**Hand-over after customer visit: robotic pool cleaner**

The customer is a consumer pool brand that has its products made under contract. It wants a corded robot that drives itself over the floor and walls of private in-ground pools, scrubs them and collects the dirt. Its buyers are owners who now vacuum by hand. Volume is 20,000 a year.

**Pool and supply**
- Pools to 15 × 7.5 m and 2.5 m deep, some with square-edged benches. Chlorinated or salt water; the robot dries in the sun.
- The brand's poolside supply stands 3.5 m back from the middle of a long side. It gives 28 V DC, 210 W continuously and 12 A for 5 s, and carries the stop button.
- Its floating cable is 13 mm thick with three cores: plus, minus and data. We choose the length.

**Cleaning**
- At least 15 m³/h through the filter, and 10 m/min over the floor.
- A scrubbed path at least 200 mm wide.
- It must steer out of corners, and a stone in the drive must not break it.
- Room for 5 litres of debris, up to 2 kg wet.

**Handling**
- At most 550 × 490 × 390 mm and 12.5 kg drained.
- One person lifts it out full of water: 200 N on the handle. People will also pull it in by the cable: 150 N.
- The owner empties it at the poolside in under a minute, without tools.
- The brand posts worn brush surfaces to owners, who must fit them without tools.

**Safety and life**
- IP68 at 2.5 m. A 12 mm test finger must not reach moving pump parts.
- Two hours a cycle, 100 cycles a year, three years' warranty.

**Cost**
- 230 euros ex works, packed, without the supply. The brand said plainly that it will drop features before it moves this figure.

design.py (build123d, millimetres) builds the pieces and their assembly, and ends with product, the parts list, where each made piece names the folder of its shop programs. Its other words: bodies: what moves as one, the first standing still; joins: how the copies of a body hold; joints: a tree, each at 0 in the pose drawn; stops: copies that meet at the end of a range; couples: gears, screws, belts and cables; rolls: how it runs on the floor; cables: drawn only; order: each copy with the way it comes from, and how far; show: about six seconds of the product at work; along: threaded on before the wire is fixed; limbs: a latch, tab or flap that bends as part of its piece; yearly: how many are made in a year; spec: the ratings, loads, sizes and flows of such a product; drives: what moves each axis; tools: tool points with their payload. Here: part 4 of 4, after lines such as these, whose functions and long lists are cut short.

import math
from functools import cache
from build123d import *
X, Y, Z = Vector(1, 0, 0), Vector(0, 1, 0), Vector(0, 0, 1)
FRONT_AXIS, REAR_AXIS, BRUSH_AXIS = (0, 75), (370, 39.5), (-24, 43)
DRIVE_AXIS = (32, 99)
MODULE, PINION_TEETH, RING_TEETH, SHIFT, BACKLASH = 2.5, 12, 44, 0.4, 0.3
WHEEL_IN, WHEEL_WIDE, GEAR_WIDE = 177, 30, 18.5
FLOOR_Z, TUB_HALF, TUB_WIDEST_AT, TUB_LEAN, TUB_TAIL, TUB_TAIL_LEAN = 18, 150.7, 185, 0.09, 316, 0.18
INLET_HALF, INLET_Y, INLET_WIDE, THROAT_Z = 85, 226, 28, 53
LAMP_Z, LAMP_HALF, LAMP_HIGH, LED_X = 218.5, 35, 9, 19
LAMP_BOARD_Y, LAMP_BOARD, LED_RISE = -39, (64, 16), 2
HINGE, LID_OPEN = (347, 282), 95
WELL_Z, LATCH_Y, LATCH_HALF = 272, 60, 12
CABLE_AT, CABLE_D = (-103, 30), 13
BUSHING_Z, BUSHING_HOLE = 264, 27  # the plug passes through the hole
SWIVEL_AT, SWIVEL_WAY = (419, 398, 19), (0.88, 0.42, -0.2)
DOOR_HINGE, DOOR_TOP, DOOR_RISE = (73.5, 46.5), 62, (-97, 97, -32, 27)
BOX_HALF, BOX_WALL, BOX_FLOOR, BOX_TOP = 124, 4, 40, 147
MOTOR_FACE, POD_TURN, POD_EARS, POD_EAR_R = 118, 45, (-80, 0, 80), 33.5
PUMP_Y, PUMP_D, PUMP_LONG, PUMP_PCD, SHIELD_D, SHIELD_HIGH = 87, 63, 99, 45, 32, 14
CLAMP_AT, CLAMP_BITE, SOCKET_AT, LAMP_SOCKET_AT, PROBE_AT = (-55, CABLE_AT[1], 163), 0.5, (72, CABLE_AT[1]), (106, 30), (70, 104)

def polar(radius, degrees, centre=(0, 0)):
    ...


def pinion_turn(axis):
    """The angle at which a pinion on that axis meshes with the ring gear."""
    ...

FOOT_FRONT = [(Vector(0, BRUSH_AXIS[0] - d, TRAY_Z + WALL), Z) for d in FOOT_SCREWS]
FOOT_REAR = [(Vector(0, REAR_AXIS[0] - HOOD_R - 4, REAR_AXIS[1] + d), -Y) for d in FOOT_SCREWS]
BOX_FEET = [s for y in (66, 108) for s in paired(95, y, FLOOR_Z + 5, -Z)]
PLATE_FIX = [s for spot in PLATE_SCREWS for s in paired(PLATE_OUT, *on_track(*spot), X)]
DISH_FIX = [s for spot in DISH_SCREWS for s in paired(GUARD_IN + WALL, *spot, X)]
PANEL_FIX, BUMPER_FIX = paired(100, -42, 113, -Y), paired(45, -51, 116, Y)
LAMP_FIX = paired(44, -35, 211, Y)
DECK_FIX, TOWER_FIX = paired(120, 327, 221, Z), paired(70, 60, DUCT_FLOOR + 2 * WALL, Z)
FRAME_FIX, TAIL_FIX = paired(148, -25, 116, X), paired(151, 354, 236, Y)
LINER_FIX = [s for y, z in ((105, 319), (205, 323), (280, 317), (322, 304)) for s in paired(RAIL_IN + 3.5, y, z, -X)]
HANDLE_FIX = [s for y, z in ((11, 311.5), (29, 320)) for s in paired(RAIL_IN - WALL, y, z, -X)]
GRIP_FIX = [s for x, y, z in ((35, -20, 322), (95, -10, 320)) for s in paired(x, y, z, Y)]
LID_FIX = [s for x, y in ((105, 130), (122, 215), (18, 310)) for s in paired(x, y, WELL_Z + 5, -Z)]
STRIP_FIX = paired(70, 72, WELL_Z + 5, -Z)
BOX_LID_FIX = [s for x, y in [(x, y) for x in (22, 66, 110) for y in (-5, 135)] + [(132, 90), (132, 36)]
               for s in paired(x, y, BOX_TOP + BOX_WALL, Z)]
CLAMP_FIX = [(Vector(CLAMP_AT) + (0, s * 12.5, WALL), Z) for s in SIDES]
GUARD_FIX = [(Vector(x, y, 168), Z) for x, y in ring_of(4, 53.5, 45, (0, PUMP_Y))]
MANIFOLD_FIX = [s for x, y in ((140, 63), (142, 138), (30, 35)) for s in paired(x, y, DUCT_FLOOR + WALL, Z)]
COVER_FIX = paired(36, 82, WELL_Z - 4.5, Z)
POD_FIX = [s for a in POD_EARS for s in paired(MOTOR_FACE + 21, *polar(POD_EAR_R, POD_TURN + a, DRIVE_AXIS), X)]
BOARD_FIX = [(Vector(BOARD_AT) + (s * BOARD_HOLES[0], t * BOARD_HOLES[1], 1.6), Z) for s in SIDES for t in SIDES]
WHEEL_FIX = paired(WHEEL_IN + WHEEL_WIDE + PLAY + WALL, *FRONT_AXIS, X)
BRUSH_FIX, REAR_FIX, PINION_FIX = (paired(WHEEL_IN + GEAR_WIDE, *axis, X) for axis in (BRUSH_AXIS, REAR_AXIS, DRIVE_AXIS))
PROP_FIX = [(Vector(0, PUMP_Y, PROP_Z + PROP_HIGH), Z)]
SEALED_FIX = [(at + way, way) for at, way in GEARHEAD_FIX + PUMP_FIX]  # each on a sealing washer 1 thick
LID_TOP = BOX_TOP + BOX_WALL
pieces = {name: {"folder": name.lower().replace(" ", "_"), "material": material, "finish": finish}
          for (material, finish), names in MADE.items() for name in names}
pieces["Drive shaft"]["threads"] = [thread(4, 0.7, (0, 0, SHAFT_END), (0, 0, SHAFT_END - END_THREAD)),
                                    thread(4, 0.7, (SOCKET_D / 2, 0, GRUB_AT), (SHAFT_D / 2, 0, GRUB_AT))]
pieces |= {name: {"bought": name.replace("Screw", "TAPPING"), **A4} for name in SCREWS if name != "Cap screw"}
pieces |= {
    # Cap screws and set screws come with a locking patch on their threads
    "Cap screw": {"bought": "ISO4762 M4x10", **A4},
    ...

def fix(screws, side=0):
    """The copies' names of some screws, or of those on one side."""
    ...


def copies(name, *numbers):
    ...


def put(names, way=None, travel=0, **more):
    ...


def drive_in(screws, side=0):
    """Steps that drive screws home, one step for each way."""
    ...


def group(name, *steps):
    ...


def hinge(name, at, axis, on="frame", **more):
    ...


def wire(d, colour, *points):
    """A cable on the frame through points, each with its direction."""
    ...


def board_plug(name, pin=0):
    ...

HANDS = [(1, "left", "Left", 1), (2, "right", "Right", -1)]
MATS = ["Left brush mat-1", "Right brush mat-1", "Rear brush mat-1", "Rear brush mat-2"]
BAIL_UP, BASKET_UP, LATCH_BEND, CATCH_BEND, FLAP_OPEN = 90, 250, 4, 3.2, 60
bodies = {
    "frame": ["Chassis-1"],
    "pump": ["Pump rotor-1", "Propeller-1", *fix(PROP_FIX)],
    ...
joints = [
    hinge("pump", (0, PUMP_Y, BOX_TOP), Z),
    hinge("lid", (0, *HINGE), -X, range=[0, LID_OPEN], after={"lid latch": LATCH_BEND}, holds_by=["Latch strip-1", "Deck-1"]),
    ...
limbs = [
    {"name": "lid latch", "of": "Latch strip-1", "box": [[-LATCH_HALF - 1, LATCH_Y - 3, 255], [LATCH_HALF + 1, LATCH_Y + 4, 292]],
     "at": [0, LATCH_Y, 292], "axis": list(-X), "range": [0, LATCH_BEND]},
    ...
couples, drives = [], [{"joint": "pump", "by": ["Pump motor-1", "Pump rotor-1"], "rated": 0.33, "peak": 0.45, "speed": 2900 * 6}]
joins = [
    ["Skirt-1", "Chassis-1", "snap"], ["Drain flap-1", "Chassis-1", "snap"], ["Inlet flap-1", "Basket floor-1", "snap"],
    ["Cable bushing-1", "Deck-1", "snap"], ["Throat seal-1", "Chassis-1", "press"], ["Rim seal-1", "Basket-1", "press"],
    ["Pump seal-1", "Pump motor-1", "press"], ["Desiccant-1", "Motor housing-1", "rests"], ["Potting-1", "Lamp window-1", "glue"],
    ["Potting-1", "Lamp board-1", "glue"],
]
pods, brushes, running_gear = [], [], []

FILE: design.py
for n, hand, Hand, side in HANDS:
    out = X * side
    turning = ("Gearmotor output", "Drive shaft", "Set screw", "Socket bearing inner ring", "Bearing inner ring", "Drive pinion")
    bodies[f"{hand} drive"] = [f"{name}-{n}" for name in turning] + fix(PINION_FIX, side)
    bodies[f"{hand} wheel"] = [f"Front wheel-{n}"]
    for name, k, gear, screws in (("brush", n, "Brush pinion", BRUSH_FIX), ("rear wheel", n + 2, "Rear wheel", REAR_FIX)):
        bodies[f"{hand} {name}"] = [f"Brush tube-{k}", f"Brush axle-{k}", f"Brush plug-{k}", f"{gear}-{n}", MATS[k - 1], *fix(screws, side)]
        joins += [[f"Brush axle-{k}", f"Brush tube-{k}", "press"], [f"Brush plug-{k}", f"Brush tube-{k}", "press"],
                  [f"Brush bush-{k}", f"{Hand} side plate-1", "press"]]
        brushes += [group(f"{hand} {name} half", put(f"Brush tube-{k}"), put(f"Brush plug-{k}", -out, 20),
                          put(MATS[k - 1], out, 135), put(f"Brush axle-{k}", out, 20)),
                    put(f"@{hand} {name} half", out, 190)]
    joints += [hinge(f"{hand} {name}", (side * WHEEL_IN, *axis), X)
               for name, axis in (("drive", DRIVE_AXIS), ("wheel", FRONT_AXIS), ("brush", BRUSH_AXIS), ("rear wheel", REAR_AXIS))]
    couples += [
        {"follows": f"{hand} wheel", "drive": f"{hand} drive", "ratio": PINION_TEETH / RING_TEETH,
         "between": [f"Front wheel-{n}", f"Drive pinion-{n}"]},
        {"follows": f"{hand} brush", "drive": f"{hand} wheel", "ratio": RING_TEETH / PINION_TEETH,
         "between": [f"Brush pinion-{n}", f"Front wheel-{n}"]},
        {"follows": f"{hand} rear wheel", "drive": f"{hand} wheel", "between": [f"Rear wheel-{n}", f"Front wheel-{n}"], "belt": f"Track-{n}"},
    ]
    drives.append({"joint": f"{hand} drive", "by": [f"Gearmotor-{n}", f"Gearmotor output-{n}"], "rated": 1.5, "peak": 2.7, "speed": 100 * 6})
    joins += [
        [f"{Hand} vent-1", "Shell-1", "snap"], [f"Track cover-{n}", f"{Hand} side plate-1", "snap"],
        [f"Float-{n}", "Front panel-1", "press"], [f"Basket spring-{n}", "Chassis-1", "press"],
        [f"Bearing outer ring-{n}", f"Drive pod-{n}", "press"], [f"Bearing inner ring-{n}", f"Drive shaft-{n}", "press"],
        [f"Socket bearing outer ring-{n}", f"Drive pod-{n}", "press"], [f"Socket bearing inner ring-{n}", f"Drive shaft-{n}", "press"],
        [f"Drive seal-{n}", f"Drive pod-{n}", "press"], [f"Lid pin-{n}", "Lid-1", "press"],
        [f"Floor pin-{n}", "Basket floor-1", "press"], [f"Handle pin-{n}", "Basket handle-1", "press"],
        *[join for size in ("Long", "Short")
          for join in ([f"{size} panel-{n}", "Basket-1", "snap"], [f"{size} panel-{n}", f"{size} mesh-{n}", "overmould"],
                       [f"{size} net-{n}", f"{size} mesh-{n}", "sew"])],
    ]
    pods += [
        group(f"{hand} pod", put(f"Drive pod-{n}"),
              group(f"{hand} motor", put(f"Drive shaft-{n}"), put([f"Bearing outer ring-{n}", f"Bearing inner ring-{n}"], out, 40),
                    put([f"Socket bearing outer ring-{n}", f"Socket bearing inner ring-{n}"], -out, 10),
                    put([f"Gearmotor-{n}", f"Gearmotor output-{n}"], -out, 20), put(f"Set screw-{n}", (0, *polar(1, pinion_turn(DRIVE_AXIS))), 8)),
              put(f"@{hand} motor", -out, 80), put(f"Drive seal-{n}", out, 30), put(copies("Sealing washer", *range(n, 9, 2)), out, 55),
              *drive_in(SEALED_FIX[:8], side), put(f"Pod O-ring-{n}", -out, 115)),
        put(f"@{hand} pod", out, 125), *drive_in(POD_FIX, side),
    ]
    running_gear += [
        group(f"{hand} side", put(f"{Hand} side plate-1"), put(copies("Brush bush", n, n + 2), -out, 30), put(f"Wheel bush-{n}", out, 40)),
        put(f"@{hand} side", out, 80), *drive_in(PLATE_FIX + DISH_FIX, side),
        put([f"Drive pinion-{n}", f"Brush pinion-{n}", f"Rear wheel-{n}"], out, 20), *drive_in(PINION_FIX + BRUSH_FIX + REAR_FIX, side),
        put(f"Front wheel-{n}", out, 35), put(f"Wheel disc-{n}", out, 5), *drive_in(WHEEL_FIX, side), put(f"Track-{n}", out, 45),
        put(f"Track cover-{n}", out, 55),
    ]

order = [
    put("Chassis-1"), put("Skirt-1", -Z, 10), put("Drain flap-1", Y, 15), put(copies("Basket spring", 1, 2), Z, 200),
    put("Throat seal-1", Z, 200), put("Brush support-1", -Z, 80), put("Brush support-2", Y, 40), *drive_in(FOOT_FRONT + FOOT_REAR),
    group("motor unit", put("Motor housing-1"), put(["Control board-1", "Desiccant-1"], Z, 110), *drive_in(BOARD_FIX), *pods,
          group("pump lid", put("Housing lid-1"), put(["Socket O-ring-1", "Probe O-ring-1", "Lamp O-ring-1"], Z, 10),
                put(["Cable socket-1", "Temperature probe-1", "Lamp socket-1"], Z, 25), put(["Socket nut-1", "Probe nut-1", "Lamp nut-1"], -Z, 15),
                put(["Housing gasket-1", "Pump O-ring-1"], -Z, 15), put(["Pump motor-1", "Pump rotor-1"], -Z, 55), put("Pump seal-1", Z, 50),
                put(copies("Sealing washer", 9, 10, 11, 12), Z, 50), *drive_in(SEALED_FIX[8:])),
          put("@pump lid", Z, 105), *drive_in(BOX_LID_FIX), put("Propeller-1", Z, 20), *drive_in(PROP_FIX)),
    put("@motor unit", Z, 200), *drive_in(BOX_FEET), put("Shell-1", Z, 130),
    # The cable is led through the loose deck before it is plugged in and clamped
    put(["Cable plug-1", "Cable clamp-1"], Z, 15), *drive_in(CLAMP_FIX),
    put("Propeller guard-1", Z, 105), *drive_in(GUARD_FIX), put("Manifold-1", Z, 70), *drive_in(MANIFOLD_FIX),
    put("Left vent-1", X, 35), put("Right vent-1", -X, 35),
    group("nose", put("Front panel-1"), put("Bumper-1", -Y, 20), *drive_in(BUMPER_FIX),
          group("lamp", put("Lamp window-1"), put("Lamp board-1", Y, 10), put("Potting-1", in_place="poured")), put("@lamp", Y, 25),
          *drive_in(LAMP_FIX), put(copies("Float", 1, 2), Y, 35)),
    put("@nose", -Y, 90), *drive_in(PANEL_FIX), put("Lamp plug-1", Z, 15),
    put("Deck-1", Z, 75), *drive_in(DECK_FIX + TOWER_FIX), put("Cable bushing-1", Z, 45), put("Propeller cover-1", Z, 35), *drive_in(COVER_FIX),
    group("filter", put("Basket-1"),
          *[step for size, axis in (("Long", Y), ("Short", X)) for n, hand, Hand, side in HANDS
            for step in (group(f"{size} filter {n}", put(f"{size} net-{n}"), put(f"{size} mesh-{n}", axis * side, 5),
                               put(f"{size} panel-{n}", axis * side, 8)),
                         put(f"@{size} filter {n}", path=[list(axis * side * -9), list(Z * -200)]))],
          group("door", put("Basket floor-1"), put("Inlet flap-1", Z, 10)), put("@door", -Z, 45), put("Floor pin-1", X, 15),
          put("Floor pin-2", -X, 15),
          put("Basket handle-1", Z, 25), put("Handle pin-1", Y, 10), put("Handle pin-2", -Y, 10), put("Rim seal-1", Z, 10)),
    put("@filter", Z, 260),
    group("top", put("Lid-1"), put(["Left grille-1", "Right grille-1"], -Z, 40), put("Lid liner-1", -Z, 45), put("Latch strip-1", Z, 40),
          *drive_in(LID_FIX + STRIP_FIX)), put("@top", Z, 60), put("Lid pin-1", X, 25), put("Lid pin-2", -X, 25),
    *[step for n, hand, Hand, side in HANDS
      for step in (group(f"{hand} rail", put(f"{Hand} frame-1"), put(f"{Hand} rail liner-1", -X * side, 25), *drive_in(LINER_FIX, side)),
                   put(f"@{hand} rail", X * side, 120))],
    *drive_in(FRAME_FIX + TAIL_FIX), put("Handle-1", -Y, 60), *drive_in(HANDLE_FIX), put("Handle float-1", Y, 60),
    put("Handle back-1", Y, 45), *drive_in(GRIP_FIX),
    *brushes, *running_gear, put("Cable swivel-1", Z, 20),
]

# Rails: 28 V from the poolside supply by the floating cable (plus and minus of 2.5 mm2, data) to the socket and the board's 12 A fuse.
# The supply gives 7.5 A for good and 12 A for 5 s, and trips above that; the cable drops 3 V at 12 A. Its button stops all drives.
# 5 V, 0.1 A from a step-down converter, and 3.3 V, 0.05 A from a regulator behind it. The motors are pulsed to 24 V at most.
# Pump, 5 A and 6.5 A at its limit: a MOSFET with diode, shunt and amplifier. Each drive, 1.2 A and 2.1 A at its limit: a DRV8870 bridge with a shunt.
# All have a red and a black lead. The rail so carries 6.9 A rated, and 10.4 A with all three at their limits, for 2 s at most.
# The pump's red lead goes to pin 1 of its plug, 28 V, and so turns the propeller anticlockwise from above; the MOSFET switches the black.
# By the shunts the controller slows the pump as the filter fills, stops it out of water, and backs a jammed track off.
# Lamp, 5 V 20 mA: a transistor, by the lamp's socket. Water probe: an analogue input, by its lead. Data: a LIN transceiver.
# Gyroscope, accelerometer and a thermistor lie on the board. The pump's heat leaves by its wetted end shield, the rest through the
# housing; from the thermistor and the currents the controller works out the drives' heat, and slows them before their cases reach 70 C.
# The leads of the housing's lid cross the box, and so are long enough to be plugged in with the lid standing beside it.
# The cable is 18.3 m long, and drawn to just past its swivel
SWIVEL_END = Vector(SWIVEL_AT) + Vector(SWIVEL_WAY).normalized() * 44
BEND = 3 * CABLE_D
(_, CLAMP_Y, CLAMP_Z), LANE_Z = CLAMP_AT, BOX_TOP - 16
cables = [
    # From the plug in a slack loop to the clamp, and up through the deck
    wire(CABLE_D, "#1673c4", ((*SOCKET_AT, LID_TOP + 42), Z), ((*SOCKET_AT, CLAMP_Z + BEND), Z), ((SOCKET_AT[0] - BEND, CLAMP_Y, CLAMP_Z + 2 * BEND), -X),
         ((SOCKET_AT[0] - 2 * BEND, CLAMP_Y, CLAMP_Z + BEND), -Z), ((SOCKET_AT[0] - 3 * BEND, CLAMP_Y, CLAMP_Z), -X),
         ((CABLE_AT[0] + BEND, CLAMP_Y, CLAMP_Z), -X), ((*CABLE_AT, CLAMP_Z + BEND), Z), ((*CABLE_AT, BUSHING_Z + 28), Z),
         ((-45, 45, 360), (1, 0.1, 0.4)), ((40, 52, 373), (1, 0.1, 0)), ((170, 66, 354), (1, 0.17, -0.42)),
         ((290, 135, 240), (0.55, 0.48, -0.7)), ((375, 290, 80), (0.35, 0.78, -0.55)), (SWIVEL_AT, SWIVEL_WAY)),
    wire(11, "black", (SWIVEL_END, SWIVEL_WAY), (SWIVEL_END + (90, 42, -4), (0.9, 0.42, 0))),
    wire(4, "black", ((0, LAMP_BOARD_Y + 5.5, LAMP_Z - 4), Y), ((35, -5, 232), (1, 0.4, 0.5)), ((80, 10, 243), (1, 0.4, 0)),
         ((*LAMP_SOCKET_AT, 215), -Z), ((*LAMP_SOCKET_AT, LID_TOP + 42), -Z)),
    wire(3, "grey", ((*LAMP_SOCKET_AT, LID_TOP - 16), -Z), ((96, 22, LANE_Z - 6), (-1, -0.5, 0)), ((60, 17, LANE_Z - 6), -X), ((-45, 17, LANE_Z - 4), -X),
         ((-72, 45, LANE_Z), Y), (board_plug("lamp") + Z * 40, -Z), (board_plug("lamp"), -Z)),
    wire(3, "grey", ((*PROBE_AT, LID_TOP - 12), -Z), ((66, 85, LANE_Z - 6), (-0.3, -1, 0)), ((30, 52, LANE_Z), -X), ((-30, 52, LANE_Z), -X),
         ((-56, 85, LANE_Z - 6), (-0.3, 1, -0.3)), (board_plug("probe") + Z * 30, -Z), (board_plug("probe"), -Z)),
]
for colour, s, pin in (("red", 1, board_plug("supply", 2.5)), ("black", 0, board_plug("supply", -2.5)), ("white", -1, board_plug("data"))):
    y = SOCKET_AT[1] + 3.5 * s
    cables.append(wire(3, colour, ((SOCKET_AT[0], y, LID_TOP - 16), -Z), ((SOCKET_AT[0] - 11, y, LANE_Z - 7), -X), ((-85, y, LANE_Z - 7), -X),
                       ((-104 + 3.5 * s, 50, LANE_Z - 9), (0, 1, -0.3)), (pin + Z * 35, -Z), (pin, -Z)))
for colour, s in (("red", 1), ("black", -1)):
    lane = 45 + 1.5 * s
    cables.append(wire(2.5, colour, ((PUMP_D / 2 + 4, PUMP_Y + 6 * s, BOX_TOP - 35), X), ((50 - 2 * s, 68, LANE_Z - 8), (0, -1, 0.5)),
                       ((28, lane, LANE_Z - 3), -X), ((-70, lane, LANE_Z - 3), -X), ((-104 + 2 * s, 80, 105), (-0.3, 0.5, -1)),
                       (board_plug("pump", -2 * s), -Z)))
    for n, hand, Hand, side in HANDS:
        tab = (side * (MOTOR_FACE - 101), *polar(14 * s, POD_TURN + 90, DRIVE_AXIS))
        over = [((side * 5 + 2 * s, 38 + 2 * s, 122), (0, 0.5, 1)), ((-25, 39 + 1.2 * s, 133 + 1.5 * side), -X)]
        cables.append(wire(2, colour, (tab, -X * side), *over, (board_plug(f"{hand} drive", 2 * s) + Z * 50, -Z),
                           (board_plug(f"{hand} drive", 2 * s), -Z)))

TURN = 360 * RING_TEETH / PINION_TEETH
product = {
    "name": "Robotic pool cleaner",
    "yearly": 20000,
    "pieces": pieces,
    "bodies": bodies,
    "joins": joins,
    "joints": joints,
    "limbs": limbs,
    "couples": couples,
    "drives": drives,
    "stops": [{"joint": "lid", "at": LID_OPEN, "between": ["Lid-1", "Deck-1"]},
              {"joint": "basket", "at": 0, "between": ["Basket floor-1", "Chassis-1"]}],
    "rolls": {"along": list(-Y), "wheels": [["left rear wheel", MATS[2]]], "driven_by": "left rear wheel"},
    "tools": [{"on": "Basket floor-1", "at": [0, INLET_Y, DOOR_TOP], "payload_kg": 2}],
    "cables": cables,
    "order": order,
    "show": [
        {"light": True, "seconds": 0.2},
        {"move": {"pump": 720, "inlet flap": FLAP_OPEN}, "seconds": 0.3},
        {"move": {"left drive": TURN, "right drive": TURN, "pump": 4320}, "seconds": 2.5, "steady": True},
        {"move": {"left drive": 0.6 * TURN, "right drive": 0.6 * TURN, "pump": 5760}, "seconds": 1, "steady": True},
        {"move": {"inlet flap": 0, "lid latch": LATCH_BEND}, "seconds": 0.2},
        {"move": {"lid": LID_OPEN}, "seconds": 0.9},
        {"move": {"basket handle": BAIL_UP}, "seconds": 0.5},
        {"move": {"basket": BASKET_UP}, "seconds": 1.2},
    ],
    "spec": {
        "grams": 11000, "volts": 28, "watts": 210, "ip": 68,
        "loads": [
            {"on": "Handle-1", "newtons": 200, "way": list(Z)},  # lifted out full of water
            {"on": "Cable clamp-1", "newtons": 150, "way": list(Z)},  # drawn to the pool's edge by its cable
            {"joint": "left drive", "newton_metres": 2.7},  # a jammed track
        ],
        "flows": [{"of": "water", "bar": 0.05, "in": [0, INLET_Y, FLOOR_Z + 10], "out": [90, 300, WELL_Z + 12], "open": {"inlet flap": FLAP_OPEN}}],
    },
}
